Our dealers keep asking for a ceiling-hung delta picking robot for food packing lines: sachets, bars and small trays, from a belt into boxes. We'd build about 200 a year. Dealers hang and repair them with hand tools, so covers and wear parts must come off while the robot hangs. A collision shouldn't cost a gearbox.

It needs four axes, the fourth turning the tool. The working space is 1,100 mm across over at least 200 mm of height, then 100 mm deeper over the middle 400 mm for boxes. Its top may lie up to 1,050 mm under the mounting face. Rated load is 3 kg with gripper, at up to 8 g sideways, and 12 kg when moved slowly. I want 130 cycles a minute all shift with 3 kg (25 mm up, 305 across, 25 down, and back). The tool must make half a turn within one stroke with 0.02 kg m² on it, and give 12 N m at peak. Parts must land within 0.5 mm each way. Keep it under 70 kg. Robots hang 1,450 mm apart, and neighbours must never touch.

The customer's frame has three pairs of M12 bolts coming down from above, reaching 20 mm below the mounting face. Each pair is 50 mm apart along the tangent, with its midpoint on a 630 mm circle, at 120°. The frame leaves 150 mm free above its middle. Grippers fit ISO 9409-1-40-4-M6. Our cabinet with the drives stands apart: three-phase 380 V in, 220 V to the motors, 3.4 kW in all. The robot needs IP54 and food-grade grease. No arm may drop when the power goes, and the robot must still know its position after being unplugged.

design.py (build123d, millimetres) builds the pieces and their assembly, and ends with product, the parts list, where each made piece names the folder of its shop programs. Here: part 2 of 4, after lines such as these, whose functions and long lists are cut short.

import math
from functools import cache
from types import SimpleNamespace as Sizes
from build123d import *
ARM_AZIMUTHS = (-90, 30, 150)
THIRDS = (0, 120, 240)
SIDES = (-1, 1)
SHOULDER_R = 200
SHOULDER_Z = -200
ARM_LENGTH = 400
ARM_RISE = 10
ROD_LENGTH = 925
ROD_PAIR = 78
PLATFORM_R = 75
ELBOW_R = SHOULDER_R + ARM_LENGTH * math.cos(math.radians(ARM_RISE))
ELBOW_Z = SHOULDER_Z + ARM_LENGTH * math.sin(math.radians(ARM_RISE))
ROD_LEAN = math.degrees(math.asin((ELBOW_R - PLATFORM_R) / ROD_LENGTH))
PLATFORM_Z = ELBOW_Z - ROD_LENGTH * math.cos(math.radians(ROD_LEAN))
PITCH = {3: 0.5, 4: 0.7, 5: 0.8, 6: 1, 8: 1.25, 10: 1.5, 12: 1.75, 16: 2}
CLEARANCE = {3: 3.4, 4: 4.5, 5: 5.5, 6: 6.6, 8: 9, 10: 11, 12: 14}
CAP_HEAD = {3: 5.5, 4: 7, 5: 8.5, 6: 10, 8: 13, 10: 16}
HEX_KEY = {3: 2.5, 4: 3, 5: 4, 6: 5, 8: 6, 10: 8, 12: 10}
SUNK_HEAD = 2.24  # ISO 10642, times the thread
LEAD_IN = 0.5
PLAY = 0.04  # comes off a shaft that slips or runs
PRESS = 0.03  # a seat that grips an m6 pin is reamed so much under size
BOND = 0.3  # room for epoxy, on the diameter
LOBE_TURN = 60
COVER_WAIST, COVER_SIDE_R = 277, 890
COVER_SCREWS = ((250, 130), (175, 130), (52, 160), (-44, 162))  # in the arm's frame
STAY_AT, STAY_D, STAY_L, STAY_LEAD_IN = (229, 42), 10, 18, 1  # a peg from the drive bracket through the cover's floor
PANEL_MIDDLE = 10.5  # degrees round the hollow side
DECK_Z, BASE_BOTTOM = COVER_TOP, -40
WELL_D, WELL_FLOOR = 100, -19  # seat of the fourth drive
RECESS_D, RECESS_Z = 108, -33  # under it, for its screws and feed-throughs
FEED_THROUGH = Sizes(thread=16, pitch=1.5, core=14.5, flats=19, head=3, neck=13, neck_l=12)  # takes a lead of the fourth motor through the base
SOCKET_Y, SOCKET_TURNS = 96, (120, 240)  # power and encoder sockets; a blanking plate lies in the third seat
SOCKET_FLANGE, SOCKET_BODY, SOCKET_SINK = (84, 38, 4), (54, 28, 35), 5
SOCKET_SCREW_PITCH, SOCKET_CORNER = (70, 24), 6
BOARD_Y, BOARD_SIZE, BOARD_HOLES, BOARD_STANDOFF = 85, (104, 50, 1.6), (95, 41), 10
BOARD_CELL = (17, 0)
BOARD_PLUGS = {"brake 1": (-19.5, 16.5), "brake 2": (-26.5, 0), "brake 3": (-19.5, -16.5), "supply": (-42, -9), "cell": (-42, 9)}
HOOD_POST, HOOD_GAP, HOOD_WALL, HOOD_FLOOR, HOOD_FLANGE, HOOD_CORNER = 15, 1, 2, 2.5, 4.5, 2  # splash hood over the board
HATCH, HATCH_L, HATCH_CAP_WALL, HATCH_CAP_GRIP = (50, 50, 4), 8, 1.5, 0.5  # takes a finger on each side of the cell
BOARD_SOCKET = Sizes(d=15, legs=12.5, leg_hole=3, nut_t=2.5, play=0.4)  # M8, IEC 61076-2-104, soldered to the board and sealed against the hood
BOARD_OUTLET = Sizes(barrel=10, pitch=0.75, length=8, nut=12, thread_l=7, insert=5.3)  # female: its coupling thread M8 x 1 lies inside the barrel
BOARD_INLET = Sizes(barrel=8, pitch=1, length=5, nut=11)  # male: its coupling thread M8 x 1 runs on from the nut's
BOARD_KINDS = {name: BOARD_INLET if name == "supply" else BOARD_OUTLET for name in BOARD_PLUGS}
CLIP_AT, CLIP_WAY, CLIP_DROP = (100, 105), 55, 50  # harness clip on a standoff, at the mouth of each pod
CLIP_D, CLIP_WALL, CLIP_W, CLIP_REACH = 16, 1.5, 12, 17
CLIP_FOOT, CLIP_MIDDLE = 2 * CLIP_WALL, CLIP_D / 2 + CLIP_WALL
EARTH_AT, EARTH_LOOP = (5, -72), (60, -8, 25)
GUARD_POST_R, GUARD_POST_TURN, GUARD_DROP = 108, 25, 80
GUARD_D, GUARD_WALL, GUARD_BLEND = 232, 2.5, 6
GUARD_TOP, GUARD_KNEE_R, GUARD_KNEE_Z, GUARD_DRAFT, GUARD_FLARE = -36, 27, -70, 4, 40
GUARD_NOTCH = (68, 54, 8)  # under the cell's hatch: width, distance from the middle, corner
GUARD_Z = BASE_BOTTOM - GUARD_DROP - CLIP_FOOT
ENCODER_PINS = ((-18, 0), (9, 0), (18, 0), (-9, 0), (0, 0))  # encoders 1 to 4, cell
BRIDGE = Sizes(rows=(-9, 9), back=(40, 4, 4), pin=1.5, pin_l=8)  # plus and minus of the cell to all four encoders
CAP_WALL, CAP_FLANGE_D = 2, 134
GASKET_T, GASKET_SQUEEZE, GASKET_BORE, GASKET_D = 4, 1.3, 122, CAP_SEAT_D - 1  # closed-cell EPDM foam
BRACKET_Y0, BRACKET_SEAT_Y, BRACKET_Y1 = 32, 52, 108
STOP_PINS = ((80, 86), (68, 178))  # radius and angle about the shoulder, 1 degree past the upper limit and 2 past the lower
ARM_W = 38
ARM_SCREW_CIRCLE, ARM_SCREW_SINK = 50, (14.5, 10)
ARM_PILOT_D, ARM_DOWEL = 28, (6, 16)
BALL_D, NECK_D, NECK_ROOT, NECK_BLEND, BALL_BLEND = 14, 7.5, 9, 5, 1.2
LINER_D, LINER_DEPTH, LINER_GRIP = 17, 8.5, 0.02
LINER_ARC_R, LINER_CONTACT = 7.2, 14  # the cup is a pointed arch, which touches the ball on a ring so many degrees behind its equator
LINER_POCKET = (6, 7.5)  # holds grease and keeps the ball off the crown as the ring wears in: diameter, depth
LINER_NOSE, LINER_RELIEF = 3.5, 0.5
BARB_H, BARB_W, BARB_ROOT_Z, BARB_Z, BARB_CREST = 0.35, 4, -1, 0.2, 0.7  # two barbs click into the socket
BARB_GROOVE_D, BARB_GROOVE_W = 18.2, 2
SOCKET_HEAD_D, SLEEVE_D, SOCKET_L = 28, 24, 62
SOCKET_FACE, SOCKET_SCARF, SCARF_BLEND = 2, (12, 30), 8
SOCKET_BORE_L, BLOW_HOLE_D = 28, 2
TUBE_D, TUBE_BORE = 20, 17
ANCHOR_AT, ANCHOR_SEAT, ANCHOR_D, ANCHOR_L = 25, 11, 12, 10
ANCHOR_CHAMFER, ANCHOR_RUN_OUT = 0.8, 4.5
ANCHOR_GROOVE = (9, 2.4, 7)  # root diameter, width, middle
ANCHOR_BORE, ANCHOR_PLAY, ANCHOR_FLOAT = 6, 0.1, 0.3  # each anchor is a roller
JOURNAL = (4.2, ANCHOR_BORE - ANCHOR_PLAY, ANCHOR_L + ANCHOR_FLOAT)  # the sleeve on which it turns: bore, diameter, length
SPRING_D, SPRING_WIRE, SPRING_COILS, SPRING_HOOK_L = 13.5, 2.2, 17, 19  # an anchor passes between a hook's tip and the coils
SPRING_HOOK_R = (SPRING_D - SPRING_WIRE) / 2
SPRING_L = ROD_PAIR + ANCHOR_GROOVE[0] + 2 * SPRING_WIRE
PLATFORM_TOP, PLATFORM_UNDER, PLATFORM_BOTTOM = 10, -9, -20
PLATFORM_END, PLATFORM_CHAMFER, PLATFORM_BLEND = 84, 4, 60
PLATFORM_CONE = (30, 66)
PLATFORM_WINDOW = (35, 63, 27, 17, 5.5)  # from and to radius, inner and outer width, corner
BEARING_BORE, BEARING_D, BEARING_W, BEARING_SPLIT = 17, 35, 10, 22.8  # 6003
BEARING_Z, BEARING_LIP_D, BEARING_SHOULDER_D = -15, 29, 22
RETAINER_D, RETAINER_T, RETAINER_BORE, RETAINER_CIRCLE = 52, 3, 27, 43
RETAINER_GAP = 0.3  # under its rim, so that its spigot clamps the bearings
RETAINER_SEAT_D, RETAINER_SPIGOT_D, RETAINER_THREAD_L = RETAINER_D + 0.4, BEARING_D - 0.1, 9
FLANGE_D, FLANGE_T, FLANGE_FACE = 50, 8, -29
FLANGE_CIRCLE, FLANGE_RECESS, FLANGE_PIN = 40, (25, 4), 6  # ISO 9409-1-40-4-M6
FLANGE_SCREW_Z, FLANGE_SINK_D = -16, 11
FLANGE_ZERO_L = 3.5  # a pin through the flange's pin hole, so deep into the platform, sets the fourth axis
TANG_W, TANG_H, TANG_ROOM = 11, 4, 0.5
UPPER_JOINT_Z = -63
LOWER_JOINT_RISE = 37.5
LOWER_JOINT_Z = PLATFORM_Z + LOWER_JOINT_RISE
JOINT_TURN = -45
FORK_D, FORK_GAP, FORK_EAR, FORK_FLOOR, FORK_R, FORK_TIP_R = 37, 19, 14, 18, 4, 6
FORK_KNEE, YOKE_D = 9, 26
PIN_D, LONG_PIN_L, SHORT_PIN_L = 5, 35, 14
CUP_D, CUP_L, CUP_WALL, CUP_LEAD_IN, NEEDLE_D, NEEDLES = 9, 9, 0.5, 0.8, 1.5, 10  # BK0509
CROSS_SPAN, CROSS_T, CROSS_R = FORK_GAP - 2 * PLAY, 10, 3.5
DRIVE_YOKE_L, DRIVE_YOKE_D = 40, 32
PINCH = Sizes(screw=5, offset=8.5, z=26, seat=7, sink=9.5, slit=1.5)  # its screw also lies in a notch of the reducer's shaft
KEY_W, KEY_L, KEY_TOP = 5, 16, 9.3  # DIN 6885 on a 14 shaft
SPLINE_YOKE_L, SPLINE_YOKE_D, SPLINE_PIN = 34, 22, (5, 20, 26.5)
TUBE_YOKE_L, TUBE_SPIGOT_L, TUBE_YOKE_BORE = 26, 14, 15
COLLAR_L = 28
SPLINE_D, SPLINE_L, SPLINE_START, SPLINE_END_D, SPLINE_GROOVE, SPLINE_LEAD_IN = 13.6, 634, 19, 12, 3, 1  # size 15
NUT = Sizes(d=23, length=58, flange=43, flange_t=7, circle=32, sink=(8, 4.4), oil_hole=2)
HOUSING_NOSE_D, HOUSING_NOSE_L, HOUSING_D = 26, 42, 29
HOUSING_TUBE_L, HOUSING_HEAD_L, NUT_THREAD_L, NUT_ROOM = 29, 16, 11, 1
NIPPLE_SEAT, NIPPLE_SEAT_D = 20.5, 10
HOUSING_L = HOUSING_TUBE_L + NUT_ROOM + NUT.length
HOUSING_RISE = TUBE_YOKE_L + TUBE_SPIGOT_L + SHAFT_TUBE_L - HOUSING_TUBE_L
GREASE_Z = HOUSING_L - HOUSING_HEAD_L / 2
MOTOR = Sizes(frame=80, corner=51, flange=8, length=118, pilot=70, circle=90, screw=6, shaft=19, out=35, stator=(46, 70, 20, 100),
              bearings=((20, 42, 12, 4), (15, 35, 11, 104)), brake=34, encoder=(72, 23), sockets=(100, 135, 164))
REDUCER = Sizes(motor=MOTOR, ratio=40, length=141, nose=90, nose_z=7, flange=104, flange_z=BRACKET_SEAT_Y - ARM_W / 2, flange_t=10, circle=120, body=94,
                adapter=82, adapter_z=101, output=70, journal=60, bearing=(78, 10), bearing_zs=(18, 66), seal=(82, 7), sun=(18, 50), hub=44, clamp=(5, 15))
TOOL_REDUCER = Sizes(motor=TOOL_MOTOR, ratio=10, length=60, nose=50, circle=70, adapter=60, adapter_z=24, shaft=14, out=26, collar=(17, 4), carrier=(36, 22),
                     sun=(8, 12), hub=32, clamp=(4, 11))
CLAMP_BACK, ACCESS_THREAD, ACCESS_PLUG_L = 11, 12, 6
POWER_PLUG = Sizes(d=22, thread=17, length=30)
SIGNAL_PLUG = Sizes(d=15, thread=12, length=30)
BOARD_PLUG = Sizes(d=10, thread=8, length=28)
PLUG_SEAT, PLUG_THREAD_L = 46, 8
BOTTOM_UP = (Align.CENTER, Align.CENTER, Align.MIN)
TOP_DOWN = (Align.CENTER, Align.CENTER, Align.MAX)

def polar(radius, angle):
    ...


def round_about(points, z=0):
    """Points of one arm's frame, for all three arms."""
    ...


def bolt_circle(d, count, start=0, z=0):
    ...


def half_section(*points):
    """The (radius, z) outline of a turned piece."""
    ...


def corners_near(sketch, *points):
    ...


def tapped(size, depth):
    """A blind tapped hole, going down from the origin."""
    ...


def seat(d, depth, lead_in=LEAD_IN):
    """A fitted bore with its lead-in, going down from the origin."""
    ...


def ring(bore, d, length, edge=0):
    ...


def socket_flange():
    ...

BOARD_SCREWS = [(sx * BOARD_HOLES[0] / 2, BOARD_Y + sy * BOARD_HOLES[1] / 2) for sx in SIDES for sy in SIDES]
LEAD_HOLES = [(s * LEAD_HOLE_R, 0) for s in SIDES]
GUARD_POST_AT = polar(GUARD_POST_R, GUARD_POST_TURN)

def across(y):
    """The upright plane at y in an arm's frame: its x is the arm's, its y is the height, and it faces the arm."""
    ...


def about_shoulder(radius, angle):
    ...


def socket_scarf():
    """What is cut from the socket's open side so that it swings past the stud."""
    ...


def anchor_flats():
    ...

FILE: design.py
def make_rod_socket():
    # The ball's centre is the origin, the sleeve points along z and the cup opens toward x
    with BuildPart() as socket:
        Cylinder(SLEEVE_D / 2, SOCKET_L, align=BOTTOM_UP)
        chamfer(socket.edges().sort_by(Axis.Z)[-1], LEAD_IN)
        Sphere(SOCKET_HEAD_D / 2)
        with Locations((0, 0, SOCKET_L)):
            add(seat(TUBE_D + BOND, SOCKET_BORE_L), mode=Mode.SUBTRACT)
        extrude(socket_scarf(), SOCKET_HEAD_D, both=True, mode=Mode.SUBTRACT)
        with Locations(Plane.YZ.offset(SOCKET_FACE)):
            add(seat(LINER_D, SOCKET_FACE + LINER_DEPTH), mode=Mode.SUBTRACT)
            Hole(BLOW_HOLE_D / 2)
        with Locations(Plane.YZ.offset(BARB_ROOT_Z)):
            Cylinder(BARB_GROOVE_D / 2, BARB_GROOVE_W, align=BOTTOM_UP, mode=Mode.SUBTRACT)
        extrude(anchor_flats(), SLEEVE_D, both=True, mode=Mode.SUBTRACT)
        with Locations(Plane.XZ * Pos(0, ANCHOR_AT)):
            Cylinder(4 / 2, SLEEVE_D, mode=Mode.SUBTRACT)
    return socket.part


def liner_cup():
    """Half the room for the ball."""
    with BuildSketch(Plane.XZ) as cup:
        with Locations(polar(BALL_D / 2 - LINER_ARC_R, -LINER_CONTACT)):
            Circle(LINER_ARC_R)
        split(bisect_by=Plane.YZ)
    return cup.sketch


def make_socket_liner():
    # The lip clicks over the ball; a worn liner is pushed out through the socket's crown
    # Two springs seat the ball on its ring; under the largest rod forces the lip bears too
    outer, mouth, crest, back = (LINER_D + LINER_GRIP) / 2, BALL_D / 2 + LEAD_IN, LINER_D / 2 + BARB_H, BARB_Z + BARB_CREST
    with BuildPart() as liner:
        revolve(half_section((0, -LINER_DEPTH), (outer - LINER_NOSE, -LINER_DEPTH), (outer, LINER_NOSE - LINER_DEPTH), (outer, BARB_Z), (outer - LINER_RELIEF, SOCKET_FACE), (0, SOCKET_FACE)), Axis.Z)
        with BuildPart():
            revolve(half_section((0, BARB_ROOT_Z), (outer, BARB_ROOT_Z), (crest, BARB_Z), (crest, back), (0, back)), Axis.Z)
            Box(BARB_W, 2 * LINER_D, LINER_D, mode=Mode.INTERSECT)
        revolve(liner_cup(), Axis.Z, mode=Mode.SUBTRACT)
        Cone(LINER_POCKET[0] / 2, LINER_POCKET[0] / 2 + 2, LINER_POCKET[1], align=TOP_DOWN, mode=Mode.SUBTRACT)
        with Locations((0, 0, SOCKET_FACE)):
            Cone(mouth - 1, mouth, 1, align=TOP_DOWN, mode=Mode.SUBTRACT)
    return liner.part


def make_spring_anchor():
    # It turns with the spring's hook, on its sleeve, so that the hook does not rub as the rods swing
    root, width, middle = ANCHOR_GROOVE
    with BuildPart() as anchor:
        Cylinder(ANCHOR_D / 2, ANCHOR_L, align=BOTTOM_UP)
        chamfer(anchor.edges().filter_by(GeomType.CIRCLE), ANCHOR_CHAMFER)
        Hole(ANCHOR_BORE / 2)
        with BuildSketch(Plane.XZ):
            with Locations((root / 2, middle)):
                SlotOverall(ANCHOR_D, width, align=(Align.MIN, Align.CENTER))
        revolve(axis=Axis.Z, mode=Mode.SUBTRACT)
    return anchor.part


def make_anchor_sleeve():
    # The screw clamps the sleeve and leaves the roller free under its head
    return ring(*JOURNAL)


def make_rod_spring():
    reach = SPRING_D / 2
    with BuildPart() as spring:
        with BuildLine(Plane.XZ) as hook:
            RadiusArc((SPRING_HOOK_R, reach), (-SPRING_HOOK_R, reach), SPRING_HOOK_R)
            Line((-SPRING_HOOK_R, reach), (-SPRING_HOOK_R, SPRING_HOOK_L + SPRING_WIRE / 2))
        with BuildSketch(Plane.XY.offset(reach)):
            with Locations((SPRING_HOOK_R, 0)):
                Circle(SPRING_WIRE / 2)
        sweep(path=hook.line)
        mirror(about=Plane.XY.offset(SPRING_L / 2))
        with Locations((0, 0, SPRING_HOOK_L)):
            add(ring(SPRING_D - 2 * SPRING_WIRE, SPRING_D, SPRING_L - 2 * SPRING_HOOK_L))
    return spring.part


# ---------------------------------------------------------------- platform

RETAINER_Z = PLATFORM_TOP - RETAINER_T
RETAINER_SEAT_Z = RETAINER_Z - RETAINER_GAP
BEARING_TOP = BEARING_Z + 2 * BEARING_W
FLANGE_ZERO_AT = (*polar(FLANGE_CIRCLE / 2, JOINT_TURN + 90 - ARM_AZIMUTHS[0]), PLATFORM_BOTTOM)


def platform_plan():
    with BuildSketch() as plan:
        with PolarLocations(0, 3):
            Rectangle(PLATFORM_END, ARM_W, align=(Align.MIN, Align.CENTER))
        fillet(corners_near(plan, *bolt_circle(ARM_W, 3, 60)), PLATFORM_BLEND)
    return plan.sketch


def platform_windows():
    inner, outer, inner_w, outer_w, corner = PLATFORM_WINDOW
    with BuildSketch() as windows:
        with PolarLocations(0, 3):
            Polygon((inner, inner_w / 2), (inner, -inner_w / 2), (outer, -outer_w / 2), (outer, outer_w / 2), align=None)
        fillet(windows.vertices(), corner)
    return windows.sketch


def make_platform():
    with BuildPart() as platform:
        with BuildSketch(Plane.XY.offset(PLATFORM_UNDER)):
            add(platform_plan())
        extrude(amount=PLATFORM_TOP - PLATFORM_UNDER)
        chamfer(platform.edges().filter_by(lambda e: abs(e.length - ARM_W) < 0.01 and e.geom_type == GeomType.LINE), PLATFORM_CHAMFER)
        with BuildPart():
            with Locations((0, 0, PLATFORM_BOTTOM)):
                Cone(*PLATFORM_CONE, PLATFORM_UNDER - PLATFORM_BOTTOM, align=BOTTOM_UP)
            extrude(platform_plan(), PLATFORM_BOTTOM, mode=Mode.INTERSECT)
        extrude(platform_windows(), PLATFORM_BOTTOM, both=True, mode=Mode.SUBTRACT)
        Hole(BEARING_LIP_D / 2)
        with Locations((0, 0, PLATFORM_TOP)):
            Hole(RETAINER_SEAT_D / 2, PLATFORM_TOP - RETAINER_SEAT_Z)
        with Locations((0, 0, RETAINER_SEAT_Z)):
            add(seat(BEARING_D, RETAINER_SEAT_Z - BEARING_Z), mode=Mode.SUBTRACT)
        with Locations(*bolt_circle(RETAINER_CIRCLE, 3, 60, RETAINER_SEAT_Z)):
            add(tapped(3, RETAINER_THREAD_L), mode=Mode.SUBTRACT)
        with Locations(*[Rot(0, 0, a) * Pos(PLATFORM_R, 0) * Rot(90, 0, 0) for a in THIRDS]):
            Cylinder(8 / 2, ARM_W, mode=Mode.SUBTRACT)
        with Locations(FLANGE_ZERO_AT):
            Cylinder(FLANGE_PIN / 2, FLANGE_ZERO_L, align=BOTTOM_UP, mode=Mode.SUBTRACT)
    return platform.part


def make_bearing_retainer():
    bore, spigot, rim, drop = RETAINER_BORE / 2, RETAINER_SPIGOT_D / 2, RETAINER_D / 2, BEARING_TOP - RETAINER_Z
    with BuildPart() as retainer:
        revolve(half_section((bore, drop), (spigot - LEAD_IN, drop), (spigot, drop + LEAD_IN), (spigot, 0), (rim, 0), (rim, RETAINER_T), (bore, RETAINER_T)), Axis.Z)
        with Locations(*bolt_circle(RETAINER_CIRCLE, 3, 60, RETAINER_T)):
            CounterSinkHole(CLEARANCE[3] / 2, SUNK_HEAD * 3 / 2, counter_sink_angle=90)
    return retainer.part


FLANGE_TOP, TANG_ROOT = BEARING_TOP + TANG_H, BEARING_TOP - TANG_ROOM
FLANGE_OUTLINE = ((FLANGE_D / 2 - LEAD_IN, FLANGE_FACE), (FLANGE_D / 2, FLANGE_FACE + LEAD_IN), (FLANGE_D / 2, FLANGE_FACE + FLANGE_T), (BEARING_SHOULDER_D / 2, FLANGE_FACE + FLANGE_T),
                  (BEARING_SHOULDER_D / 2, BEARING_Z), (BEARING_BORE / 2, BEARING_Z), (BEARING_BORE / 2, FLANGE_TOP - LEAD_IN), (BEARING_BORE / 2 - LEAD_IN, FLANGE_TOP))


def make_tool_flange():
    with BuildPart() as flange:
        revolve(half_section((0, FLANGE_FACE), *FLANGE_OUTLINE, (0, FLANGE_TOP)), Axis.Z)
        with Locations(*[(0, s * (TANG_W - PLAY + BEARING_BORE) / 2, TANG_ROOT) for s in SIDES]):
            Box(FLANGE_D, BEARING_BORE, 2 * TANG_H, align=BOTTOM_UP, mode=Mode.SUBTRACT)
        with Locations(Pos(0, 0, FLANGE_FACE) * Rot(180, 0, 0)):
            add(seat(*FLANGE_RECESS), mode=Mode.SUBTRACT)
            CounterBoreHole(CLEARANCE[6] / 2, FLANGE_SINK_D / 2, FLANGE_SCREW_Z - FLANGE_FACE)
        with Locations(*bolt_circle(FLANGE_CIRCLE, 4, 45)):
            Hole(6 / 2)
        with Locations((FLANGE_CIRCLE / 2, 0)):
            Hole(FLANGE_PIN / 2)
    return flange.part


# ---------------------------------------------------------------- central shaft

FLANGE_YOKE_L = LOWER_JOINT_RISE - BEARING_TOP
FORK_OUTLINE = ((FORK_D / 2, -FORK_EAR / 2), (FORK_D / 2, FORK_KNEE))
HUB_ROOT, SPIGOT_R = FORK_FLOOR + 3, TUBE_D / 2
YOKE_HUBS = {
    "drive": ((DRIVE_YOKE_D / 2, HUB_ROOT), (DRIVE_YOKE_D / 2, DRIVE_YOKE_L - LEAD_IN), (DRIVE_YOKE_D / 2 - LEAD_IN, DRIVE_YOKE_L)),
    "spline": ((YOKE_D / 2, HUB_ROOT), (SPLINE_YOKE_D / 2, HUB_ROOT + 4), (SPLINE_YOKE_D / 2, SPLINE_YOKE_L - LEAD_IN), (SPLINE_YOKE_D / 2 - LEAD_IN, SPLINE_YOKE_L)),
    "tube": ((YOKE_D / 2, HUB_ROOT), (SLEEVE_D / 2, TUBE_YOKE_L), (SPIGOT_R, TUBE_YOKE_L), (SPIGOT_R, TUBE_YOKE_L + TUBE_SPIGOT_L - LEAD_IN), (SPIGOT_R - LEAD_IN, TUBE_YOKE_L + TUBE_SPIGOT_L)),
    "flange": ((YOKE_D / 2, HUB_ROOT), (YOKE_D / 2, FLANGE_YOKE_L - 2), (BEARING_SHOULDER_D / 2, FLANGE_YOKE_L)),
}


def fork_gap():
    with BuildSketch(Plane.XZ) as gap:
        with Locations((0, FORK_FLOOR)):
            RectangleRounded(FORK_GAP, 2 * FORK_D, FORK_R, align=(Align.CENTER, Align.MAX))
    return gap.sketch


def fork_ears():
    """The yoke seen along its pin."""
    with BuildSketch(Plane.YZ) as ears:
        with Locations((0, -FORK_EAR / 2)):
            RectangleRounded(FORK_EAR, FORK_D, FORK_TIP_R, align=(Align.CENTER, Align.MIN))
        with Locations((0, FORK_FLOOR)):
            Rectangle(2 * FORK_D, 2 * FORK_D, align=(Align.CENTER, Align.MIN))
        fillet(corners_near(ears, *[(s * FORK_EAR / 2, FORK_FLOOR) for s in SIDES]), FORK_R)
    return ears.sketch


def yoke_blank(kind):
    """Fork and hub; the pin lies along x and the hub points along z."""
    hub = YOKE_HUBS[kind]
    with BuildPart() as yoke:
        revolve(half_section((0, -FORK_EAR / 2), *FORK_OUTLINE, *hub, (0, hub[-1][1])), Axis.Z)
        extrude(fork_ears(), FORK_D, both=True, mode=Mode.INTERSECT)
        extrude(fork_gap(), FORK_D, both=True, mode=Mode.SUBTRACT)
        with Locations(*[Rot(0, 90 * s, 0) * Pos(0, 0, FORK_D / 2) for s in SIDES]):
            add(seat(CUP_D - PRESS, FORK_D / 2, CUP_LEAD_IN), mode=Mode.SUBTRACT)
    return yoke.part


def make_drive_yoke():
    # The hub stops on the collar of the reducer's shaft; it is slit opposite the key and drawn shut by one screw
    with BuildPart() as yoke:
        add(yoke_blank("drive"))
        with Locations((0, 0, DRIVE_YOKE_L)):
            add(seat(TOOL_REDUCER.shaft, DRIVE_YOKE_L), mode=Mode.SUBTRACT)
            Box(KEY_W, KEY_TOP, DRIVE_YOKE_L, align=(Align.CENTER, Align.MIN, Align.MAX), mode=Mode.SUBTRACT)
            Box(PINCH.slit, FORK_D, DRIVE_YOKE_L, align=(Align.CENTER, Align.MAX, Align.MAX), mode=Mode.SUBTRACT)
        with Locations(Pos(0, -PINCH.offset, PINCH.z) * Rot(0, 90, 0)):
            Cylinder(PINCH.screw / 2, FORK_D, align=TOP_DOWN, mode=Mode.SUBTRACT)
            Cylinder(CLEARANCE[PINCH.screw] / 2, FORK_D, align=BOTTOM_UP, mode=Mode.SUBTRACT)
            with Locations((0, 0, PINCH.seat)):
                Cylinder(PINCH.sink / 2, FORK_D, align=BOTTOM_UP, mode=Mode.SUBTRACT)
    return yoke.part


def make_spline_yoke():
    with BuildPart() as yoke:
        add(yoke_blank("spline"))
        with Locations((0, 0, SPLINE_YOKE_L)):
            add(seat(SPLINE_END_D, SPLINE_YOKE_L), mode=Mode.SUBTRACT)
        with Locations(Pos(0, 0, SPLINE_PIN[2]) * Rot(0, 90, 0)):
            Cylinder((SPLINE_PIN[0] - PRESS) / 2, YOKE_D, mode=Mode.SUBTRACT)
    return yoke.part


def make_tube_yoke():
    with BuildPart() as yoke:
        add(yoke_blank("tube"))
        Cylinder(TUBE_YOKE_BORE / 2, TUBE_YOKE_L + TUBE_SPIGOT_L, align=BOTTOM_UP, mode=Mode.SUBTRACT)  # vents the tube and takes the spline's end
    return yoke.part


def make_flange_yoke():
    with BuildPart() as yoke:
        add(yoke_blank("flange"))
        with Locations((0, 0, FLANGE_YOKE_L)):
            Box(FORK_D, TANG_W, TANG_H + TANG_ROOM, align=TOP_DOWN, mode=Mode.SUBTRACT)
        Cylinder(6 / 2, FLANGE_YOKE_L, align=BOTTOM_UP, mode=Mode.SUBTRACT)
    return yoke.part


def cross_outline():
    with BuildSketch() as outline:
        Rectangle(CROSS_SPAN, CROSS_T)
        Rectangle(CROSS_T, CROSS_SPAN)
        fillet(corners_near(outline, *bolt_circle(CROSS_T, 4, 45)), CROSS_R)
    return outline.sketch


def make_joint_cross():
    with BuildPart() as cross:
        extrude(cross_outline(), CROSS_T / 2, both=True)
        with Locations(*[Rot(0, 0, a) * Rot(0, 90, 0) * Pos(0, 0, CROSS_SPAN / 2) for a in (0, 90, 180, 270)]):
            add(seat(PIN_D - PRESS, CROSS_SPAN), mode=Mode.SUBTRACT)
    return cross.part


def make_needle_cup():
    """It stands on its closed end."""
    with BuildPart() as cup:
        Cylinder(CUP_D / 2, CUP_L)
        fillet(cup.edges().filter_by(GeomType.CIRCLE), 0.8 * CUP_WALL)  # drawn and rolled over
        Cylinder(CUP_D / 2 - CUP_WALL, CUP_L - 2 * CUP_WALL, mode=Mode.SUBTRACT)
        Cylinder(PIN_D / 2 + 0.2 * NEEDLE_D, CUP_L / 2, align=BOTTOM_UP, mode=Mode.SUBTRACT)
    return Pos(0, 0, CUP_L / 2) * cup.part


def make_needle_cage():
    middle, room = (PIN_D + NEEDLE_D) / 2, CUP_L - 2 * CUP_WALL
    with BuildPart() as cage:
        Cylinder(middle + 0.25 * NEEDLE_D, room - 0.2)
        Cylinder(middle - 0.2 * NEEDLE_D, room, mode=Mode.SUBTRACT)
        with PolarLocations(middle, NEEDLES):
            Cylinder(NEEDLE_D / 2 - 0.01, room - 0.4 * NEEDLE_D - 0.6)
    return Pos(0, 0, CUP_L / 2) * cage.part


HOUSING_HEAD_Z = HOUSING_L - HOUSING_HEAD_L
HOUSING_OUTLINE = ((HOUSING_NOSE_D / 2 - 1, 0), (HOUSING_NOSE_D / 2, 1), (HOUSING_NOSE_D / 2, HOUSING_NOSE_L), (HOUSING_D / 2, HOUSING_NOSE_L + 4),
                   (HOUSING_D / 2, HOUSING_HEAD_Z - (NUT.flange - HOUSING_D) / 2), (NUT.flange / 2, HOUSING_HEAD_Z), (NUT.flange / 2, HOUSING_L - LEAD_IN), (NUT.flange / 2 - LEAD_IN, HOUSING_L))
NUT_SCREWS = bolt_circle(NUT.circle, 4, 45, HOUSING_L)

def make_spline_housing():
    # The nut goes in from above and shuts the tube's liner in; nothing stops the spline from being drawn out of it
    with BuildPart() as housing:
        revolve(half_section((0, 0), *HOUSING_OUTLINE, (0, HOUSING_L)), Axis.Z)
        with Locations(Rot(180, 0, 0)):
            add(seat(TUBE_D + BOND, HOUSING_TUBE_L), mode=Mode.SUBTRACT)
        with Locations((0, 0, HOUSING_L)):
            add(seat(NUT.d, HOUSING_L - HOUSING_TUBE_L), mode=Mode.SUBTRACT)
        with Locations(*NUT_SCREWS):
            add(tapped(4, NUT_THREAD_L), mode=Mode.SUBTRACT)
        with Locations(Pos(0, 0, GREASE_Z) * Rot(0, 90, 0)):
            Cylinder(6 / 2, NUT.flange, align=BOTTOM_UP, mode=Mode.SUBTRACT)
            with Locations((0, 0, NIPPLE_SEAT)):
                Cylinder(NIPPLE_SEAT_D / 2, NUT.flange, align=BOTTOM_UP, mode=Mode.SUBTRACT)
    return housing.part


def make_tube_collar():
    with BuildPart() as collar:
        Cylinder(SLEEVE_D / 2, COLLAR_L, align=BOTTOM_UP)
        chamfer(collar.edges().sort_by(Axis.Z)[-1], LEAD_IN)
        with Locations((0, 0, COLLAR_L)):
            add(seat(TUBE_D + BOND, COLLAR_L), mode=Mode.SUBTRACT)
    return collar.part


# ---------------------------------------------------------------- bought: ball spline

def spline_section(play):
    """The grooved shaft; with play, the way through a nut between its rows of balls."""
    with BuildSketch() as section:
        Circle((SPLINE_D + play) / 2)
        with PolarLocations(SPLINE_D / 2, 2, 90):
            Circle((SPLINE_GROOVE - play) / 2, mode=Mode.SUBTRACT)
    return section.sketch


def make_spline_shaft():
    with BuildPart() as shaft:
        extrude(spline_section(-0.02), SPLINE_L)
        with BuildSketch():
            Circle(SPLINE_D)
            Circle((SPLINE_END_D - 0.02) / 2, mode=Mode.SUBTRACT)
        extrude(amount=SPLINE_YOKE_L - SPLINE_START, mode=Mode.SUBTRACT)
        with Locations(Pos(0, 0, SPLINE_PIN[2] - SPLINE_START) * Rot(0, 90, 0)):
            Cylinder(SPLINE_PIN[0] / 2, SPLINE_D, mode=Mode.SUBTRACT)
        tip = SPLINE_D / 2 - SPLINE_LEAD_IN
        revolve(half_section((tip, SPLINE_L), (SPLINE_D, SPLINE_L + tip - SPLINE_D), (SPLINE_D, SPLINE_L)), Axis.Z, mode=Mode.SUBTRACT)
    return shaft.part


def make_spline_nut():
    """Its flange stands on z = 0."""
    with BuildPart() as nut:
        Cylinder((NUT.d - 0.02) / 2, NUT.length, align=TOP_DOWN)
        chamfer(nut.edges().sort_by(Axis.Z)[0], LEAD_IN)
        Cylinder(NUT.flange / 2, NUT.flange_t, align=BOTTOM_UP)
        extrude(spline_section(0.02), NUT.length, both=True, mode=Mode.SUBTRACT)
        with Locations(*bolt_circle(NUT.circle, 4, 45, NUT.flange_t)):
            CounterBoreHole(CLEARANCE[4] / 2, NUT.sink[0] / 2, NUT.sink[1], NUT.flange_t)
        with Locations(Pos(0, 0, GREASE_Z - HOUSING_L) * Rot(0, 90, 0)):
            Cylinder(NUT.oil_hole / 2, NUT.d, align=BOTTOM_UP, mode=Mode.SUBTRACT)
    return nut.part


def make_grease_nipple():
    with BuildPart() as nipple:
        revolve(half_section((1.25, -5.5), (2.4, -5.5), (3, -4.9), (3, 3), (2.45, 4.4), (2.45, 5.8), (3.25, 6.8), (3.25, 7.9), (1.6, 10.5), (0, 10.5), (0, 3), (1.25, 3)), Axis.Z)
        with BuildSketch():
            RegularPolygon(3.5, 6, major_radius=False)
            Circle(1.25, mode=Mode.SUBTRACT)
        extrude(amount=3)
    return nipple.part


# ---------------------------------------------------------------- bought: motors and reducers

def frame_outline(side, corner, motor=None):
    """A square with its corners turned off; with a motor, relieved for that motor's screws."""
    with BuildSketch() as outline:
        Rectangle(side, side)
        Circle(corner, mode=Mode.INTERSECT)
        if motor:
            with PolarLocations(motor.circle / 2 + motor.screw, 4, 45):
                SlotCenterToCenter(2 * motor.screw, CAP_HEAD[motor.screw] + 2, mode=Mode.SUBTRACT)
    return outline.sketch


def socket_stub(plug, z, foot):
    """A keyed, threaded socket that stands up from a motor."""
    with BuildPart() as stub:
        with Locations(Pos(0, foot, z) * Rot(-90, 0, 0)):
            Box(plug.d, plug.d, PLUG_SEAT - foot, align=BOTTOM_UP)
        with Locations(Pos(0, PLUG_SEAT, z) * Rot(-90, 0, 0)):
            Cylinder(plug.thread / 2, PLUG_THREAD_L, align=BOTTOM_UP)
            Cylinder(plug.thread / 2 - 2, PLUG_THREAD_L, align=BOTTOM_UP, mode=Mode.SUBTRACT)
            with Locations((plug.thread / 2 - 2, 0)):
                Box(2, 1.5, PLUG_THREAD_L, align=BOTTOM_UP)
    return stub.part


def make_motor_housing(m):
    with BuildPart() as housing:
        extrude(frame_outline(m.frame, m.corner), m.flange)
        extrude(frame_outline(m.frame, m.corner, m), m.length)
        Cylinder((m.pilot - PLAY) / 2, 3, align=TOP_DOWN)
        chamfer(housing.edges().sort_by(Axis.Z)[0], LEAD_IN)
        with Locations(*bolt_circle(m.circle, 4, 45)):
            Hole(CLEARANCE[m.screw] / 2)
        Hole(m.bearings[0][0] / 2 + 1.5)
        for d, z0, z1 in (m.stator[1:], *[(d, z, z + w) for _, d, w, z in m.bearings]):
            with Locations((0, 0, z0)):
                Cylinder(d / 2, z1 - z0, align=BOTTOM_UP, mode=Mode.SUBTRACT)
        if m.brake:
            add(socket_stub(POWER_PLUG, m.sockets[0], m.frame / 2))
    return housing.part


def make_motor_stator(m):
    bore, d, z0, z1 = m.stator
    with BuildPart() as stator:
        with Locations((0, 0, z0)):
            add(ring(bore, d, z1 - z0))
        with PolarLocations((bore + d) / 4 - 1, 12):
            Cylinder((d - bore) / 7, 2 * z1, mode=Mode.SUBTRACT)
    return stator.part


def make_motor_rotor(m):
    (front, _, front_w, front_z), (rear, _, _, rear_z) = m.bearings
    r, core, z0, z1, end = (m.shaft - 0.02) / 2, m.stator[0] / 2 - 0.8, m.stator[2] + 2, m.stator[3] - 2, m.length + m.brake + m.encoder[1] / 2
    front, rear = (front - PLAY) / 2, (rear - PLAY) / 2
    with BuildPart() as rotor:
        revolve(half_section((0, -m.out), (r - LEAD_IN, -m.out), (r, LEAD_IN - m.out), (r, 0), (front, 0), (front, front_z + front_w), (front + 1, front_z + front_w), (front + 1, z0), (core, z0),
                             (core, z1), (rear + 1, z1), (rear + 1, rear_z), (rear, rear_z), (rear, end), (0, end)), Axis.Z)
        with Locations((0, 0, end)):
            Cylinder(m.encoder[0] / 3, 1.5, align=TOP_DOWN)  # code disc
        if m.brake:
            with Locations((0, 0, m.length + 4)):
                Cylinder(m.stator[1] / 2 - 5, 4, align=BOTTOM_UP)  # brake disc
    return rotor.part


def make_motor_brake():
    m = MOTOR
    with BuildPart() as brake:
        extrude(frame_outline(m.frame, m.corner, m), m.brake)
        Hole(m.bearings[1][0] / 2 + 1)
        with Locations((0, 0, 3.8)):
            Cylinder(m.stator[1] / 2 - 4, 4.4, align=BOTTOM_UP, mode=Mode.SUBTRACT)
        add(socket_stub(SIGNAL_PLUG, m.sockets[1] - m.length, m.frame / 2))
    return brake.part


def make_motor_encoder(m):
    d, length = m.encoder
    with BuildPart() as encoder:
        Cylinder(d / 2, length, align=BOTTOM_UP)
        fillet(encoder.edges().sort_by(Axis.Z)[-1], 3)
        Cylinder(d / 2 - 3, length - 3, align=BOTTOM_UP, mode=Mode.SUBTRACT)
        if m.brake:
            add(socket_stub(SIGNAL_PLUG, m.sockets[2] - m.length - m.brake, d / 2 - 2))
    return encoder.part


def make_plug(plug):
    with BuildPart() as body:
        revolve(half_section((plug.thread / 2, 0), (plug.d / 2, 0), (plug.d / 2, plug.length / 2), (plug.d / 2 - 1.5, plug.length / 2), (plug.d / 2 - 3, plug.length),
                             (0, plug.length), (0, PLUG_THREAD_L + 2), (plug.thread / 2, PLUG_THREAD_L + 2)), Axis.Z)
    return body.part


def adapter_room(r):
    """The inside of a reducer's motor adapter: hub chamber, pilot, screw holes and the access hole."""
    m = r.motor
    with BuildPart() as room:
        with Locations((0, 0, r.length)):
            Cylinder(r.hub / 2 + 3, m.out + 4, align=TOP_DOWN)
            add(seat(m.pilot, 4))
        with Locations(*bolt_circle(m.circle, 4, 45, r.length)):
            Cylinder(m.screw / 2, 2.5 * m.screw + 1, align=TOP_DOWN)
        with Locations(Pos(r.clamp[1], 0, r.length - CLAMP_BACK) * Rot(-90, 0, 0)):
            Cylinder(ACCESS_THREAD / 2, r.adapter, align=BOTTOM_UP)
    return room.part


def make_reducer_housing():
    r = REDUCER
    nose, bore, bearing_end = (r.nose - PLAY) / 2, r.bearing[0] / 2, r.bearing_zs[1] + r.bearing[1]
    with BuildPart() as housing:
        revolve(half_section((r.seal[0] / 2, r.nose_z), (nose - LEAD_IN, r.nose_z), (nose, r.nose_z + LEAD_IN), (nose, r.flange_z), (r.body / 2, r.flange_z), (r.body / 2, r.adapter_z),
                             (r.sun[0] / 2 + 0.5, r.adapter_z), (r.sun[0] / 2 + 0.5, bearing_end + 2), (bore - 3, bearing_end + 2), (bore - 3, bearing_end), (bore, bearing_end),
                             (bore, r.nose_z + r.seal[1]), (r.seal[0] / 2, r.nose_z + r.seal[1])), Axis.Z)
        with BuildSketch(Plane.XY.offset(r.flange_z)):
            RectangleRounded(r.flange, r.flange, 8)
            Circle(nose - 1, mode=Mode.SUBTRACT)
            with PolarLocations(r.circle / 2, 4, 45):
                Circle(CLEARANCE[8] / 2, mode=Mode.SUBTRACT)
        extrude(amount=r.flange_t)
        with BuildSketch(Plane.XY.offset(r.adapter_z)):
            add(frame_outline(r.adapter, r.motor.corner))
            Circle(r.sun[0] / 2 + 0.5, mode=Mode.SUBTRACT)
        extrude(amount=r.length - r.adapter_z)
        add(adapter_room(r), mode=Mode.SUBTRACT)
    return housing.part


def make_reducer_carrier():
    r = REDUCER
    pilot, output, journal, end = (ARM_PILOT_D - PLAY) / 2, r.output / 2, (r.journal - PLAY) / 2, r.bearing_zs[1] + r.bearing[1]
    land = (r.bearing_zs[0] + r.bearing[1], r.bearing_zs[1])
    with BuildPart() as carrier:
        revolve(half_section((0, -8), (pilot - 1, -8), (pilot, -7), (pilot, 0), (output - LEAD_IN, 0), (output, LEAD_IN), (output, r.bearing_zs[0]), (journal, r.bearing_zs[0]), (journal, land[0]),
                             (journal + 4, land[0]), (journal + 4, land[1]), (journal, land[1]), (journal, end), (r.sun[0] / 2 + 0.5, end), (r.sun[0] / 2 + 0.5, r.sun[1] - 0.2), (0, r.sun[1] - 0.2)), Axis.Z)
        with Locations(*bolt_circle(ARM_SCREW_CIRCLE, 6, 30)):
            Cylinder(8 / 2, 15, align=BOTTOM_UP, mode=Mode.SUBTRACT)
        with Locations((ARM_SCREW_CIRCLE / 2, 0)):
            Cylinder(ARM_DOWEL[0] / 2, ARM_DOWEL[1] / 2, align=BOTTOM_UP, mode=Mode.SUBTRACT)
    return carrier.part


def make_reducer_seal():
    shaft, case, width = REDUCER.output / 2, REDUCER.seal[0] / 2, REDUCER.seal[1]
    with BuildPart() as seal:
        revolve(half_section((shaft + 1, 0), (case, 0), (case, width), (case - 1.5, width), (case - 1.5, 1.5), (shaft + 2.5, 1.5), (shaft + 1.5, width - 1), (shaft + 0.3, width - 1),
                             (shaft - 0.4, width - 2.5), (shaft + 1, 1.5)), Axis.Z)
    return seal.part


def clamp_seat(r):
    """Height of the clamp screw's head over the slit."""
    return 1.2 * r.clamp[0]


def make_reducer_input(r):
    m, (screw, offset_x) = r.motor, r.clamp
    hub_z, clamp_z = r.length - m.out - 3, r.length - CLAMP_BACK
    with BuildPart() as sun:
        revolve(half_section((0, r.sun[1]), (r.sun[0] / 2, r.sun[1]), (r.sun[0] / 2, hub_z), (r.hub / 2, hub_z), (r.hub / 2, r.length - 4), (0, r.length - 4)), Axis.Z)
        with Locations((0, 0, r.length - 4)):
            add(seat(m.shaft, m.out - 3), mode=Mode.SUBTRACT)
            Box(r.hub, 1.5, 2 * CLAMP_BACK - 6, align=(Align.MIN, Align.CENTER, Align.MAX), mode=Mode.SUBTRACT)
        with Locations((0, 0, r.length - 2 * CLAMP_BACK + 2)):
            Box(r.hub, r.hub, 1.5, align=(Align.MIN, Align.CENTER, Align.MIN), mode=Mode.SUBTRACT)
        with Locations(Pos(offset_x, 0, clamp_z) * Rot(-90, 0, 0)):
            Cylinder(screw / 2, r.hub, align=TOP_DOWN, mode=Mode.SUBTRACT)
            Cylinder(CLEARANCE[screw] / 2, r.hub, align=BOTTOM_UP, mode=Mode.SUBTRACT)
            with Locations((0, 0, clamp_seat(r))):
                Cylinder(CAP_HEAD[screw] / 2 + 0.3, r.hub, align=BOTTOM_UP, mode=Mode.SUBTRACT)
    return sun.part


def make_tool_reducer_housing():
    r = TOOL_REDUCER
    with BuildPart() as housing:
        extrude(frame_outline(r.adapter, r.motor.corner), r.length)
        Cylinder((r.nose - PLAY) / 2, 3, align=TOP_DOWN)
        chamfer(housing.edges().sort_by(Axis.Z)[0], LEAD_IN)
        Hole(r.collar[0] / 2 + 0.02)
        with Locations((0, 0, 2)):
            Cylinder(r.carrier[0] / 2 + PLAY, r.carrier[1] - 1.9, align=BOTTOM_UP, mode=Mode.SUBTRACT)
        with Locations(*bolt_circle(r.circle, 4, 45)):
            Cylinder(5 / 2, 14, align=BOTTOM_UP, mode=Mode.SUBTRACT)
        add(adapter_room(r), mode=Mode.SUBTRACT)
    return housing.part


KEY_Z = -TOOL_REDUCER.out + 3 + KEY_L / 2
KEY_FLOOR = TOOL_REDUCER.shaft / 2 - 3


def make_tool_reducer_output():
    r = TOOL_REDUCER
    shaft, collar = (r.shaft - 0.02) / 2, (r.collar[0] - 0.02) / 2
    with BuildPart() as output:
        revolve(half_section((0, -r.out), (shaft - LEAD_IN, -r.out), (shaft, LEAD_IN - r.out), (shaft, -r.collar[1]), (collar, -r.collar[1]), (collar, 2), (r.carrier[0] / 2, 2), (r.carrier[0] / 2, r.carrier[1]),
                             (r.sun[0] / 2 + 0.05, r.carrier[1]), (r.sun[0] / 2 + 0.05, r.sun[1] - 0.2), (0, r.sun[1] - 0.2)), Axis.Z)
        with BuildSketch(Plane.XZ.offset(-KEY_FLOOR)):
            with Locations((0, KEY_Z)):
                SlotOverall(KEY_L, KEY_W - 0.02, rotation=90)  # P9
        extrude(amount=-KEY_W, mode=Mode.SUBTRACT)
        with Locations(Pos(0, -PINCH.offset, UPPER_JOINT_Z + PINCH.z - WELL_FLOOR) * Rot(0, 90, 0)):
            Cylinder(CLEARANCE[PINCH.screw] / 2, r.shaft, mode=Mode.SUBTRACT)
    return output.part


def make_key():
    with BuildPart() as key:
        with BuildSketch(Plane.XZ):
            SlotOverall(KEY_L, KEY_W, rotation=90)
        extrude(amount=-KEY_W)
    return key.part


# ---------------------------------------------------------------- electrics

def make_panel_socket(columns, rows, bridges=()):
    """A rectangular socket with screw locking; its flange stands on z = 0 and its contacts face up. Its back takes a bridge at each of the places given."""
    shroud = -DECK_Z + SOCKET_SINK
    with BuildPart() as socket:
        extrude(socket_flange(), SOCKET_FLANGE[2])
        with BuildSketch(Plane.XY.offset(shroud)):
            RectangleRounded(*SOCKET_BODY[:2], SOCKET_CORNER)
        extrude(amount=-shroud - SOCKET_BODY[2])
        with BuildSketch(Plane.XY.offset(shroud)):
            RectangleRounded(SOCKET_BODY[0] - 4, SOCKET_BODY[1] - 4, 4)
            with Locations((SOCKET_BODY[0] / 4, SOCKET_BODY[1] / 2 - 2)):
                Rectangle(3, 3, mode=Mode.SUBTRACT)  # key
        extrude(amount=-6, mode=Mode.SUBTRACT)
        with Locations((0, 0, shroud)):
            with GridLocations(42 / columns, 20 / rows, columns, rows):
                Hole(1, 14)
        for y in bridges:
            with Locations(*[(x, y, -SOCKET_BODY[2]) for x, _ in ENCODER_PINS]):
                Cylinder((BRIDGE.pin - PRESS) / 2, BRIDGE.pin_l + 1, align=BOTTOM_UP, mode=Mode.SUBTRACT)
    return socket.part


def make_cell_bridge():
    """An overmoulded comb; its pins stand up from z = 0, one through the seal of the terminal beside each cable of the encoder socket."""
    with BuildPart() as bridge:
        Box(*BRIDGE.back, align=TOP_DOWN)
        with Locations(*[(x, 0) for x, _ in ENCODER_PINS]):
            Cylinder(BRIDGE.pin / 2, BRIDGE.pin_l, align=BOTTOM_UP)
    return bridge.part


def make_brake_board():
    with BuildPart() as board:
        with BuildSketch():
            Rectangle(*BOARD_SIZE[:2])
            with GridLocations(*BOARD_HOLES, 2, 2):
                Circle(3.2 / 2, mode=Mode.SUBTRACT)
            with Locations(BOARD_CELL):
                with GridLocations(0, 17, 1, 2):
                    Circle(3.2 / 2, mode=Mode.SUBTRACT)  # pegs of the cell holder
            with Locations(*BOARD_PLUGS.values()):
                with GridLocations(BOARD_SOCKET.legs, 0, 2, 1):
                    Circle(BOARD_SOCKET.leg_hole / 2, mode=Mode.SUBTRACT)
        extrude(amount=BOARD_SIZE[2])
    return board.part


HOOD_RIM_Z, HOOD_INSIDE_Z = GASKET_T - GASKET_SQUEEZE - BOARD_STANDOFF, BOARD_SIZE[2] + HOOD_POST
HOOD_FACE_Z = HOOD_INSIDE_Z + HOOD_FLOOR


def hood_outline(wall):
    with BuildSketch() as outline:
        RectangleRounded(*(size + 2 * (HOOD_GAP + wall) for size in BOARD_SIZE[:2]), HOOD_CORNER + wall)
    return outline.sketch


def hatch_outline(wall):
    with BuildSketch() as outline:
        RectangleRounded(HATCH[0] + 2 * wall, HATCH[1] + 2 * wall, HATCH[2] + wall)
    return outline.sketch


def make_board_hood():
    # In the board's frame: the rim faces the base, and the floor lies on four posts over the parts
    with BuildPart() as hood:
        for wall, top in ((HOOD_WALL, HOOD_FACE_Z), (HOOD_FLANGE, HOOD_RIM_Z + HOOD_FLOOR)):
            extrude(Pos(0, 0, HOOD_RIM_Z) * hood_outline(wall), top - HOOD_RIM_Z)
        extrude(Pos(*BOARD_CELL, HOOD_FACE_Z) * hatch_outline(0), HATCH_L)
        chamfer(hood.edges().group_by(Axis.Z)[-1], LEAD_IN)
        extrude(Pos(0, 0, HOOD_RIM_Z) * hood_outline(0), HOOD_INSIDE_Z - HOOD_RIM_Z, mode=Mode.SUBTRACT)
        extrude(Pos(*BOARD_CELL, HOOD_INSIDE_Z) * hatch_outline(-HOOD_WALL), HOOD_FLOOR + HATCH_L, mode=Mode.SUBTRACT)
        with GridLocations(*BOARD_HOLES, 2, 2):
            Hole(CLEARANCE[3] / 2)
        for name, at in BOARD_PLUGS.items():
            with Locations(at):
                Hole((BOARD_KINDS[name].barrel + BOARD_SOCKET.play) / 2)
    return hood.part


def hood_gasket_outline():
    with BuildSketch() as outline:
        add(hood_outline(HOOD_FLANGE))
        add(hood_outline(0), mode=Mode.SUBTRACT)
    return outline.sketch


def make_hood_gasket():
    with BuildPart() as gasket:
        extrude(hood_gasket_outline(), GASKET_T)
    return gasket.part


def make_hatch_cap():
    """A soft cap, stretched over the hatch, whose end lies on z = 0."""
    with BuildPart() as cap:
        extrude(Pos(0, 0, 1 - HATCH_L) * hatch_outline(HATCH_CAP_WALL), HATCH_L - 1 + HATCH_CAP_WALL)
        fillet(cap.edges().group_by(Axis.Z)[-1], HATCH_CAP_WALL)
        extrude(hatch_outline(-HATCH_CAP_GRIP / 2), -HATCH_L, mode=Mode.SUBTRACT)
    return cap.part


@cache
def plug_stub(thread):
    """The keyed, threaded end on which a plug is screwed."""
    with BuildPart() as stub:
        add(ring(thread - 3, thread, PLUG_THREAD_L))
        with Locations((thread / 2 - 1.5, 0)):
            Box(1.5, 1.2, PLUG_THREAD_L, align=BOTTOM_UP)
    return stub.part


OUTLET_FACE, INLET_FACE = HOOD_POST + BOARD_OUTLET.length, HOOD_POST + BOARD_INLET.length
OUTLET_PLUG_THREAD_L = BOARD_OUTLET.thread_l - 0.5


def make_board_inlet():
    """It stands on the board; its shoulder seals against the hood, and its thread takes a nut and then the plug."""
    with BuildPart() as inlet:
        Cylinder(BOARD_SOCKET.d / 2, HOOD_POST, align=BOTTOM_UP)
        Cylinder(BOARD_INLET.barrel / 2, INLET_FACE, align=BOTTOM_UP)
        with Locations((0, 0, INLET_FACE)):
            add(plug_stub(BOARD_PLUG.thread))
    return inlet.part


def make_board_outlet():
    """It stands on the board; its shoulder seals against the hood, its barrel takes a nut, and the plug screws in round its insert."""
    with BuildPart() as outlet:
        Cylinder(BOARD_SOCKET.d / 2, HOOD_POST, align=BOTTOM_UP)
        Cylinder(BOARD_OUTLET.barrel / 2, OUTLET_FACE, align=BOTTOM_UP)
        with Locations((0, 0, OUTLET_FACE - BOARD_OUTLET.thread_l)):
            add(ring(BOARD_OUTLET.insert, BOARD_PLUG.thread, BOARD_OUTLET.thread_l), mode=Mode.SUBTRACT)
    return outlet.part


def make_outlet_plug():
    """Its shoulder seats on z = 0, and its threaded sleeve goes down into an outlet."""
    sleeve, bore, grip = BOARD_PLUG.thread / 2, BOARD_OUTLET.insert / 2 + 0.1, BOARD_PLUG.d / 2
    with BuildPart() as plug:
        revolve(half_section((bore, -OUTLET_PLUG_THREAD_L), (sleeve, -OUTLET_PLUG_THREAD_L), (sleeve, 0), (grip, 0), (grip, BOARD_PLUG.length / 2), (grip - 1.5, BOARD_PLUG.length / 2),
                             (grip - 2.5, BOARD_PLUG.length), (0, BOARD_PLUG.length), (0, 1), (bore, 1)), Axis.Z)
    return plug.part


def make_socket_nut(kind):
    with BuildPart() as nut:
        with BuildSketch():
            RegularPolygon(kind.nut / 2, 6, major_radius=False)
            Circle(kind.barrel / 2, mode=Mode.SUBTRACT)
        extrude(amount=BOARD_SOCKET.nut_t)
    return nut.part


FEED_THROUGH_L = WELL_FLOOR - RECESS_Z
FEED_THROUGH_SEATS = (Pos(0, 0, -FEED_THROUGH.head) * Rot(180, 0, 0), Pos(0, 0, FEED_THROUGH_L + FEED_THROUGH.neck_l))


def make_feed_through():
    """Its hexagon seats under z = 0, and each end takes a plug."""
    f = FEED_THROUGH
    with BuildPart() as body:
        with BuildSketch():
            RegularPolygon(f.flats / 2, 6, major_radius=False)
        extrude(amount=-f.head)
        Cylinder(f.thread / 2, FEED_THROUGH_L, align=BOTTOM_UP)
        Cylinder(f.neck / 2, FEED_THROUGH_L + f.neck_l, align=BOTTOM_UP)
        with Locations(*FEED_THROUGH_SEATS):
            add(plug_stub(SIGNAL_PLUG.thread))
    return body.part


def make_cable_clip():
    """A P-clip; its foot lies on z = 0 round the screw, and its loop runs along x."""
    with BuildPart() as clip:
        with Locations(Pos(-CLIP_W / 2, CLIP_REACH, CLIP_MIDDLE) * Rot(0, 90, 0)):
            add(ring(CLIP_D, CLIP_D + 2 * CLIP_WALL, CLIP_W))
        with Locations((0, -CLIP_W / 2, 0)):
            Box(CLIP_W, CLIP_REACH + 1, CLIP_FOOT, align=(Align.CENTER, Align.MIN, Align.MIN))
        Hole(CLEARANCE[5] / 2)
    return clip.part


def guard_section(wall, brim_r, top=GUARD_TOP):
    """Half the funnel as a solid, from under its brim; without a wall, the room inside it."""
    draft, flare, under = math.radians(GUARD_DRAFT), math.radians(GUARD_FLARE), GUARD_Z - GUARD_WALL
    with BuildSketch(Plane.XZ) as section:
        foot = GUARD_KNEE_R + (GUARD_KNEE_Z - under) * math.tan(flare)
        brim = (foot + wall * math.tan(math.pi / 4 - flare / 2), under + wall)
        knee = Vector(GUARD_KNEE_R, GUARD_KNEE_Z) + Vector(polar(wall / math.cos((flare - draft) / 2), (GUARD_FLARE + GUARD_DRAFT) / 2))
        Polygon((0, under - GUARD_WALL), (brim_r, under - GUARD_WALL), (brim_r, brim[1]), brim, (knee.X, knee.Y), (knee.X - (top - knee.Y) * math.tan(draft), top), (0, top), align=None)
        fillet(corners_near(section, brim, knee), GUARD_BLEND + GUARD_WALL - wall)
    return section.sketch


def guard_notch():
    width, distance, corner = GUARD_NOTCH
    with BuildSketch() as notch:
        with Locations((BOARD_CELL[0], distance)):
            RectangleRounded(width, GUARD_D / 2, corner, align=(Align.CENTER, Align.MIN))
    return notch.sketch


def make_shaft_guard():
    # It parts the harness from all that turns, and clears the shaft until the forks meet
    with BuildPart() as guard:
        revolve(guard_section(GUARD_WALL, GUARD_D / 2), Axis.Z)
        revolve(guard_section(0, GUARD_D), Axis.Z, mode=Mode.SUBTRACT)
        extrude(guard_notch(), 2 * GUARD_Z, mode=Mode.SUBTRACT)
        with Locations(*round_about([GUARD_POST_AT], GUARD_Z)):
            Hole(CLEARANCE[6] / 2)
    return guard.part


def make_earth_terminal():
    with BuildPart() as terminal:
        Cylinder(4.5, 1, align=BOTTOM_UP)
        Box(9, 4, 1, align=(Align.MIN, Align.CENTER, Align.MIN))
        with Locations(Pos(8, 0, 2.6) * Rot(0, 90, 0)):
            add(ring(3.2, 5.2, 10))
        Hole(5.3 / 2)
    return terminal.part


# ---------------------------------------------------------------- standard parts

def key_socket(size, top, depth):
    with BuildSketch(Plane.XY.offset(top - depth)) as hexagon:
        RegularPolygon(size / 2, 6, major_radius=False)
    return hexagon.sketch


def shank(d, length):
    return (0, -length), (0.4 * d, -length), (d / 2, 0.1 * d - length)


def make_cap_screw(d, length):
    head = CAP_HEAD[d] / 2
    with BuildPart() as screw:
        revolve(half_section(*shank(d, length), (d / 2, 0), (head, 0), (head, 0.9 * d), (head - 0.1 * d, d), (0, d)), Axis.Z)
        extrude(key_socket(HEX_KEY[d], d, 0.55 * d), d, mode=Mode.SUBTRACT)
    return screw.part


def make_button_screw(d, length):
    with BuildPart() as screw:
        revolve(half_section(*shank(d, length), (d / 2, 0), (0.95 * d, 0), (0.95 * d, 0.08 * d), (0.86 * d, 0.22 * d), (0.4 * d, 0.55 * d), (0, 0.55 * d)), Axis.Z)
        extrude(key_socket(HEX_KEY[d - 1], 0.55 * d, 0.35 * d), d, mode=Mode.SUBTRACT)
    return screw.part


def make_sunk_screw(d, length):
    head = SUNK_HEAD * d / 2
    with BuildPart() as screw:
        revolve(half_section(*shank(d, length), (d / 2, d / 2 - head), (head, 0), (0, 0)), Axis.Z)
        extrude(key_socket(0.6 * d, 0, 0.4 * d), d, mode=Mode.SUBTRACT)
    return screw.part


def make_set_screw(d, length):
    with BuildPart() as screw:
        revolve(half_section(*shank(d, length), (d / 2, 0), (0, 0)), Axis.Z)
        extrude(key_socket(d / 2, 0, 0.4 * length), d, mode=Mode.SUBTRACT)
    return screw.part


def make_dowel(d, length):
    with BuildPart() as pin:
        Cylinder(d / 2, length, align=BOTTOM_UP)
        chamfer(pin.edges().filter_by(GeomType.CIRCLE), 0.1 * d)
    return pin.part


def make_nut(d, flats, height):
    with BuildPart() as nut:
        with BuildSketch():
            RegularPolygon(flats / 2, 6, major_radius=False)
            Circle(d / 2, mode=Mode.SUBTRACT)
        extrude(amount=height)
    return nut.part


def make_standoff(d, length, flats):
    with BuildPart() as standoff:
        with BuildSketch():
            RegularPolygon(flats / 2, 6, major_radius=False)
        extrude(amount=length)
        Cylinder(d / 2, d + 3, align=TOP_DOWN)
        with Locations((0, 0, length)):
            Hole(d / 2, 2 * d)
    return standoff.part


# ---------------------------------------------------------------- places

FLIP = Rot(180, 0, 0)
HEAD = Pos(0, 0, -PLATFORM_Z - FLANGE_FACE)  # the tool face lies at z = 0
FRAMES = [HEAD * Rot(0, 0, a) for a in ARM_AZIMUTHS]
BASE = FRAMES[0]
LOBES = [f * Rot(0, 0, LOBE_TURN) for f in FRAMES]
REDUCERS = [f * Plane((SHOULDER_R, ARM_W / 2, SHOULDER_Z), x_dir=(-1, 0, 0), z_dir=(0, 1, 0)).location for f in FRAMES]
MOTORS = [r * Pos(0, 0, REDUCER.length) for r in REDUCERS]
ARMS = [f * Pos(SHOULDER_R, 0, SHOULDER_Z) * Rot(0, -ARM_RISE, 0) * Rot(90, 0, 0) for f in FRAMES]
CARRIERS = [a * Pos(0, 0, -ARM_W / 2) * Rot(0, 180, 0) for a in ARMS]
STOPS = [f * across(BRACKET_Y0).location * Pos(*about_shoulder(*p)) for f in FRAMES for p in STOP_PINS]
RODS = [f * Pos(ELBOW_R, s * ROD_PAIR / 2, ELBOW_Z) * Rot(0, 180 + ROD_LEAN, 0) * Rot(0, 0, -90 * s) for f in FRAMES for s in SIDES]
SOCKETS = [r * end for r in RODS for end in (Pos(), Pos(0, 0, ROD_LENGTH) * FLIP)]
ANCHORS = [k * Pos(0, s * ANCHOR_SEAT, ANCHOR_AT) * Rot(-90 * s, 0, 0) for k in SOCKETS for s in SIDES]
SPRING_ENDS = [(rod, end, s) for rod in (0, 2, 4) for end in (0, 1) for s in SIDES]
SPRINGS = [SOCKETS[2 * rod + end] * Pos((ROD_PAIR - SPRING_L) / 2, s * (ANCHOR_SEAT + ANCHOR_GROOVE[2]), ANCHOR_AT) * Rot(0, 90, 0) for rod, end, s in SPRING_ENDS]
PLATFORM = BASE * Pos(0, 0, PLATFORM_Z)
ELBOW_STUDS = [a * side * Pos(ARM_LENGTH, 0, ARM_W / 2) for a in ARMS for side in (Pos(), FLIP)]
WRIST_STUDS = [f * Pos(PLATFORM_R, s * ARM_W / 2, PLATFORM_Z) * Rot(-90 * s, 0, 0) for f in FRAMES for s in SIDES]
TOOL_DRIVE = BASE * Pos(0, 0, WELL_FLOOR)
TOOL_MOTOR_AT = TOOL_DRIVE * Pos(0, 0, TOOL_REDUCER.length)
TOOL_OUTPUT = HEAD * Pos(0, 0, WELL_FLOOR) * Rot(0, 0, JOINT_TURN - 90)
UPPER_JOINT = HEAD * Pos(0, 0, UPPER_JOINT_Z) * Rot(0, 0, JOINT_TURN)
LOWER_JOINT = HEAD * Pos(0, 0, LOWER_JOINT_Z) * Rot(0, 0, JOINT_TURN)
DRIVE_YOKE, SPLINE_YOKE = UPPER_JOINT * Rot(0, 0, -90), UPPER_JOINT * FLIP
TUBE_YOKE, FLANGE_YOKE = LOWER_JOINT, LOWER_JOINT * Rot(0, 0, 90) * FLIP
CUPS = [y * Rot(0, 90 * s, 0) * Pos(0, 0, FORK_GAP / 2 + CUP_L) * FLIP for y in (DRIVE_YOKE, SPLINE_YOKE, TUBE_YOKE, FLANGE_YOKE) for s in SIDES]
LONG_PINS = [y * Rot(0, 90, 0) * Pos(0, 0, -LONG_PIN_L / 2) for y in (DRIVE_YOKE, FLANGE_YOKE)]
SHORT_PINS = [y * Rot(0, 90 * s, 0) * Pos(0, 0, LONG_PIN_L / 2 - SHORT_PIN_L) for y in (SPLINE_YOKE, TUBE_YOKE) for s in SIDES]
SPLINE = SPLINE_YOKE * Pos(0, 0, SPLINE_START)
HOUSING = TUBE_YOKE * Pos(0, 0, HOUSING_RISE)
FLANGE = HEAD * Pos(0, 0, PLATFORM_Z) * Rot(0, 0, JOINT_TURN + 90)
PANEL_SOCKETS = [BASE * Rot(0, 0, a) * Pos(0, SOCKET_Y, DECK_Z - SOCKET_SINK) for a in SOCKET_TURNS]
BOARD = BASE * Pos(0, BOARD_Y, BASE_BOTTOM - BOARD_STANDOFF) * FLIP
BOARD_CORNERS = [BASE * Pos(*p, BASE_BOTTOM - BOARD_STANDOFF) * FLIP for p in BOARD_SCREWS]
BOARD_SOCKETS = {name: BOARD * Pos(*p, BOARD_SIZE[2]) for name, p in BOARD_PLUGS.items()}
FEED_THROUGHS = [BASE * Pos(*p, RECESS_Z) for p in LEAD_HOLES]
COVER_BUTTONS = [f * Pos(*p) for f in FRAMES for p in COVER_SCREWS]
STAYS = [f * Pos(*STAY_AT) for f in FRAMES]
CLIPS = [f * Pos(*CLIP_AT, BASE_BOTTOM - CLIP_DROP) * Rot(0, 0, CLIP_WAY + 180) * FLIP for f in FRAMES]
GUARD_POSTS = [f * Rot(0, 0, GUARD_POST_TURN) * Pos(GUARD_POST_R, 0, GUARD_Z) * Rot(0, 0, 90) for f in FRAMES]
EARTH = BASE * Pos(*EARTH_AT, BASE_BOTTOM) * Rot(0, 0, 180) * FLIP
CAP = BASE * Pos(0, 0, DECK_Z - CAP_WALL)
MOTOR_PLUGS = [[m * Pos(0, PLUG_SEAT, z) * Rot(-90, 0, 0) for m in MOTORS] for z in MOTOR.sockets]

def panel_place(frame, side):
    return frame * Pos(COVER_WAIST + COVER_SIDE_R, 0) * Rot(0, 0, -side * PANEL_MIDDLE) * Pos(-COVER_SIDE_R, 0)


def clamp_place(reducer, r, height):
    return reducer * Pos(r.clamp[1], height, r.length - CLAMP_BACK) * Rot(-90, 0, 0)


def spot(place, x=0, y=0, z=0):
    return [round(v, 4) for v in (place * Pos(x, y, z)).position]


def way(place, x=0, y=0, z=1):
    return [round(v, 6) for v in ((place * Pos(x, y, z)).position - place.position).normalized()]


def named(piece, *numbers):
    return [f"{piece}-{n}" for n in numbers]


def batch(piece, group, size):
    """The copies of a piece that belong to one arm, rod or joint, counted from 0."""
    return named(piece, *range(group * size + 1, (group + 1) * size + 1))


def put(copies, direction=None, travel=30):
    step = {"put": [copies] if isinstance(copies, str) else copies}
    return step | {"from": direction, "travel": travel} if direction else step


def thread(d, start, end, male=False, pitch=None):
    return {"male": male, "d": d, "pitch": pitch or PITCH[d], "from": list(start), "to": list(end)}


def upright_threads(d, points, depth):
    return [thread(d, p, (p[0], p[1], p[2] + depth)) for p in points]


def adapter_threads(r):
    m, z = r.motor, r.length - CLAMP_BACK
    return [*upright_threads(m.screw, bolt_circle(m.circle, 4, 45, r.length), -2.5 * m.screw - 1), thread(ACCESS_THREAD, (r.clamp[1], r.adapter / 2, z), (r.clamp[1], r.adapter / 2 - ACCESS_PLUG_L - 1, z))]
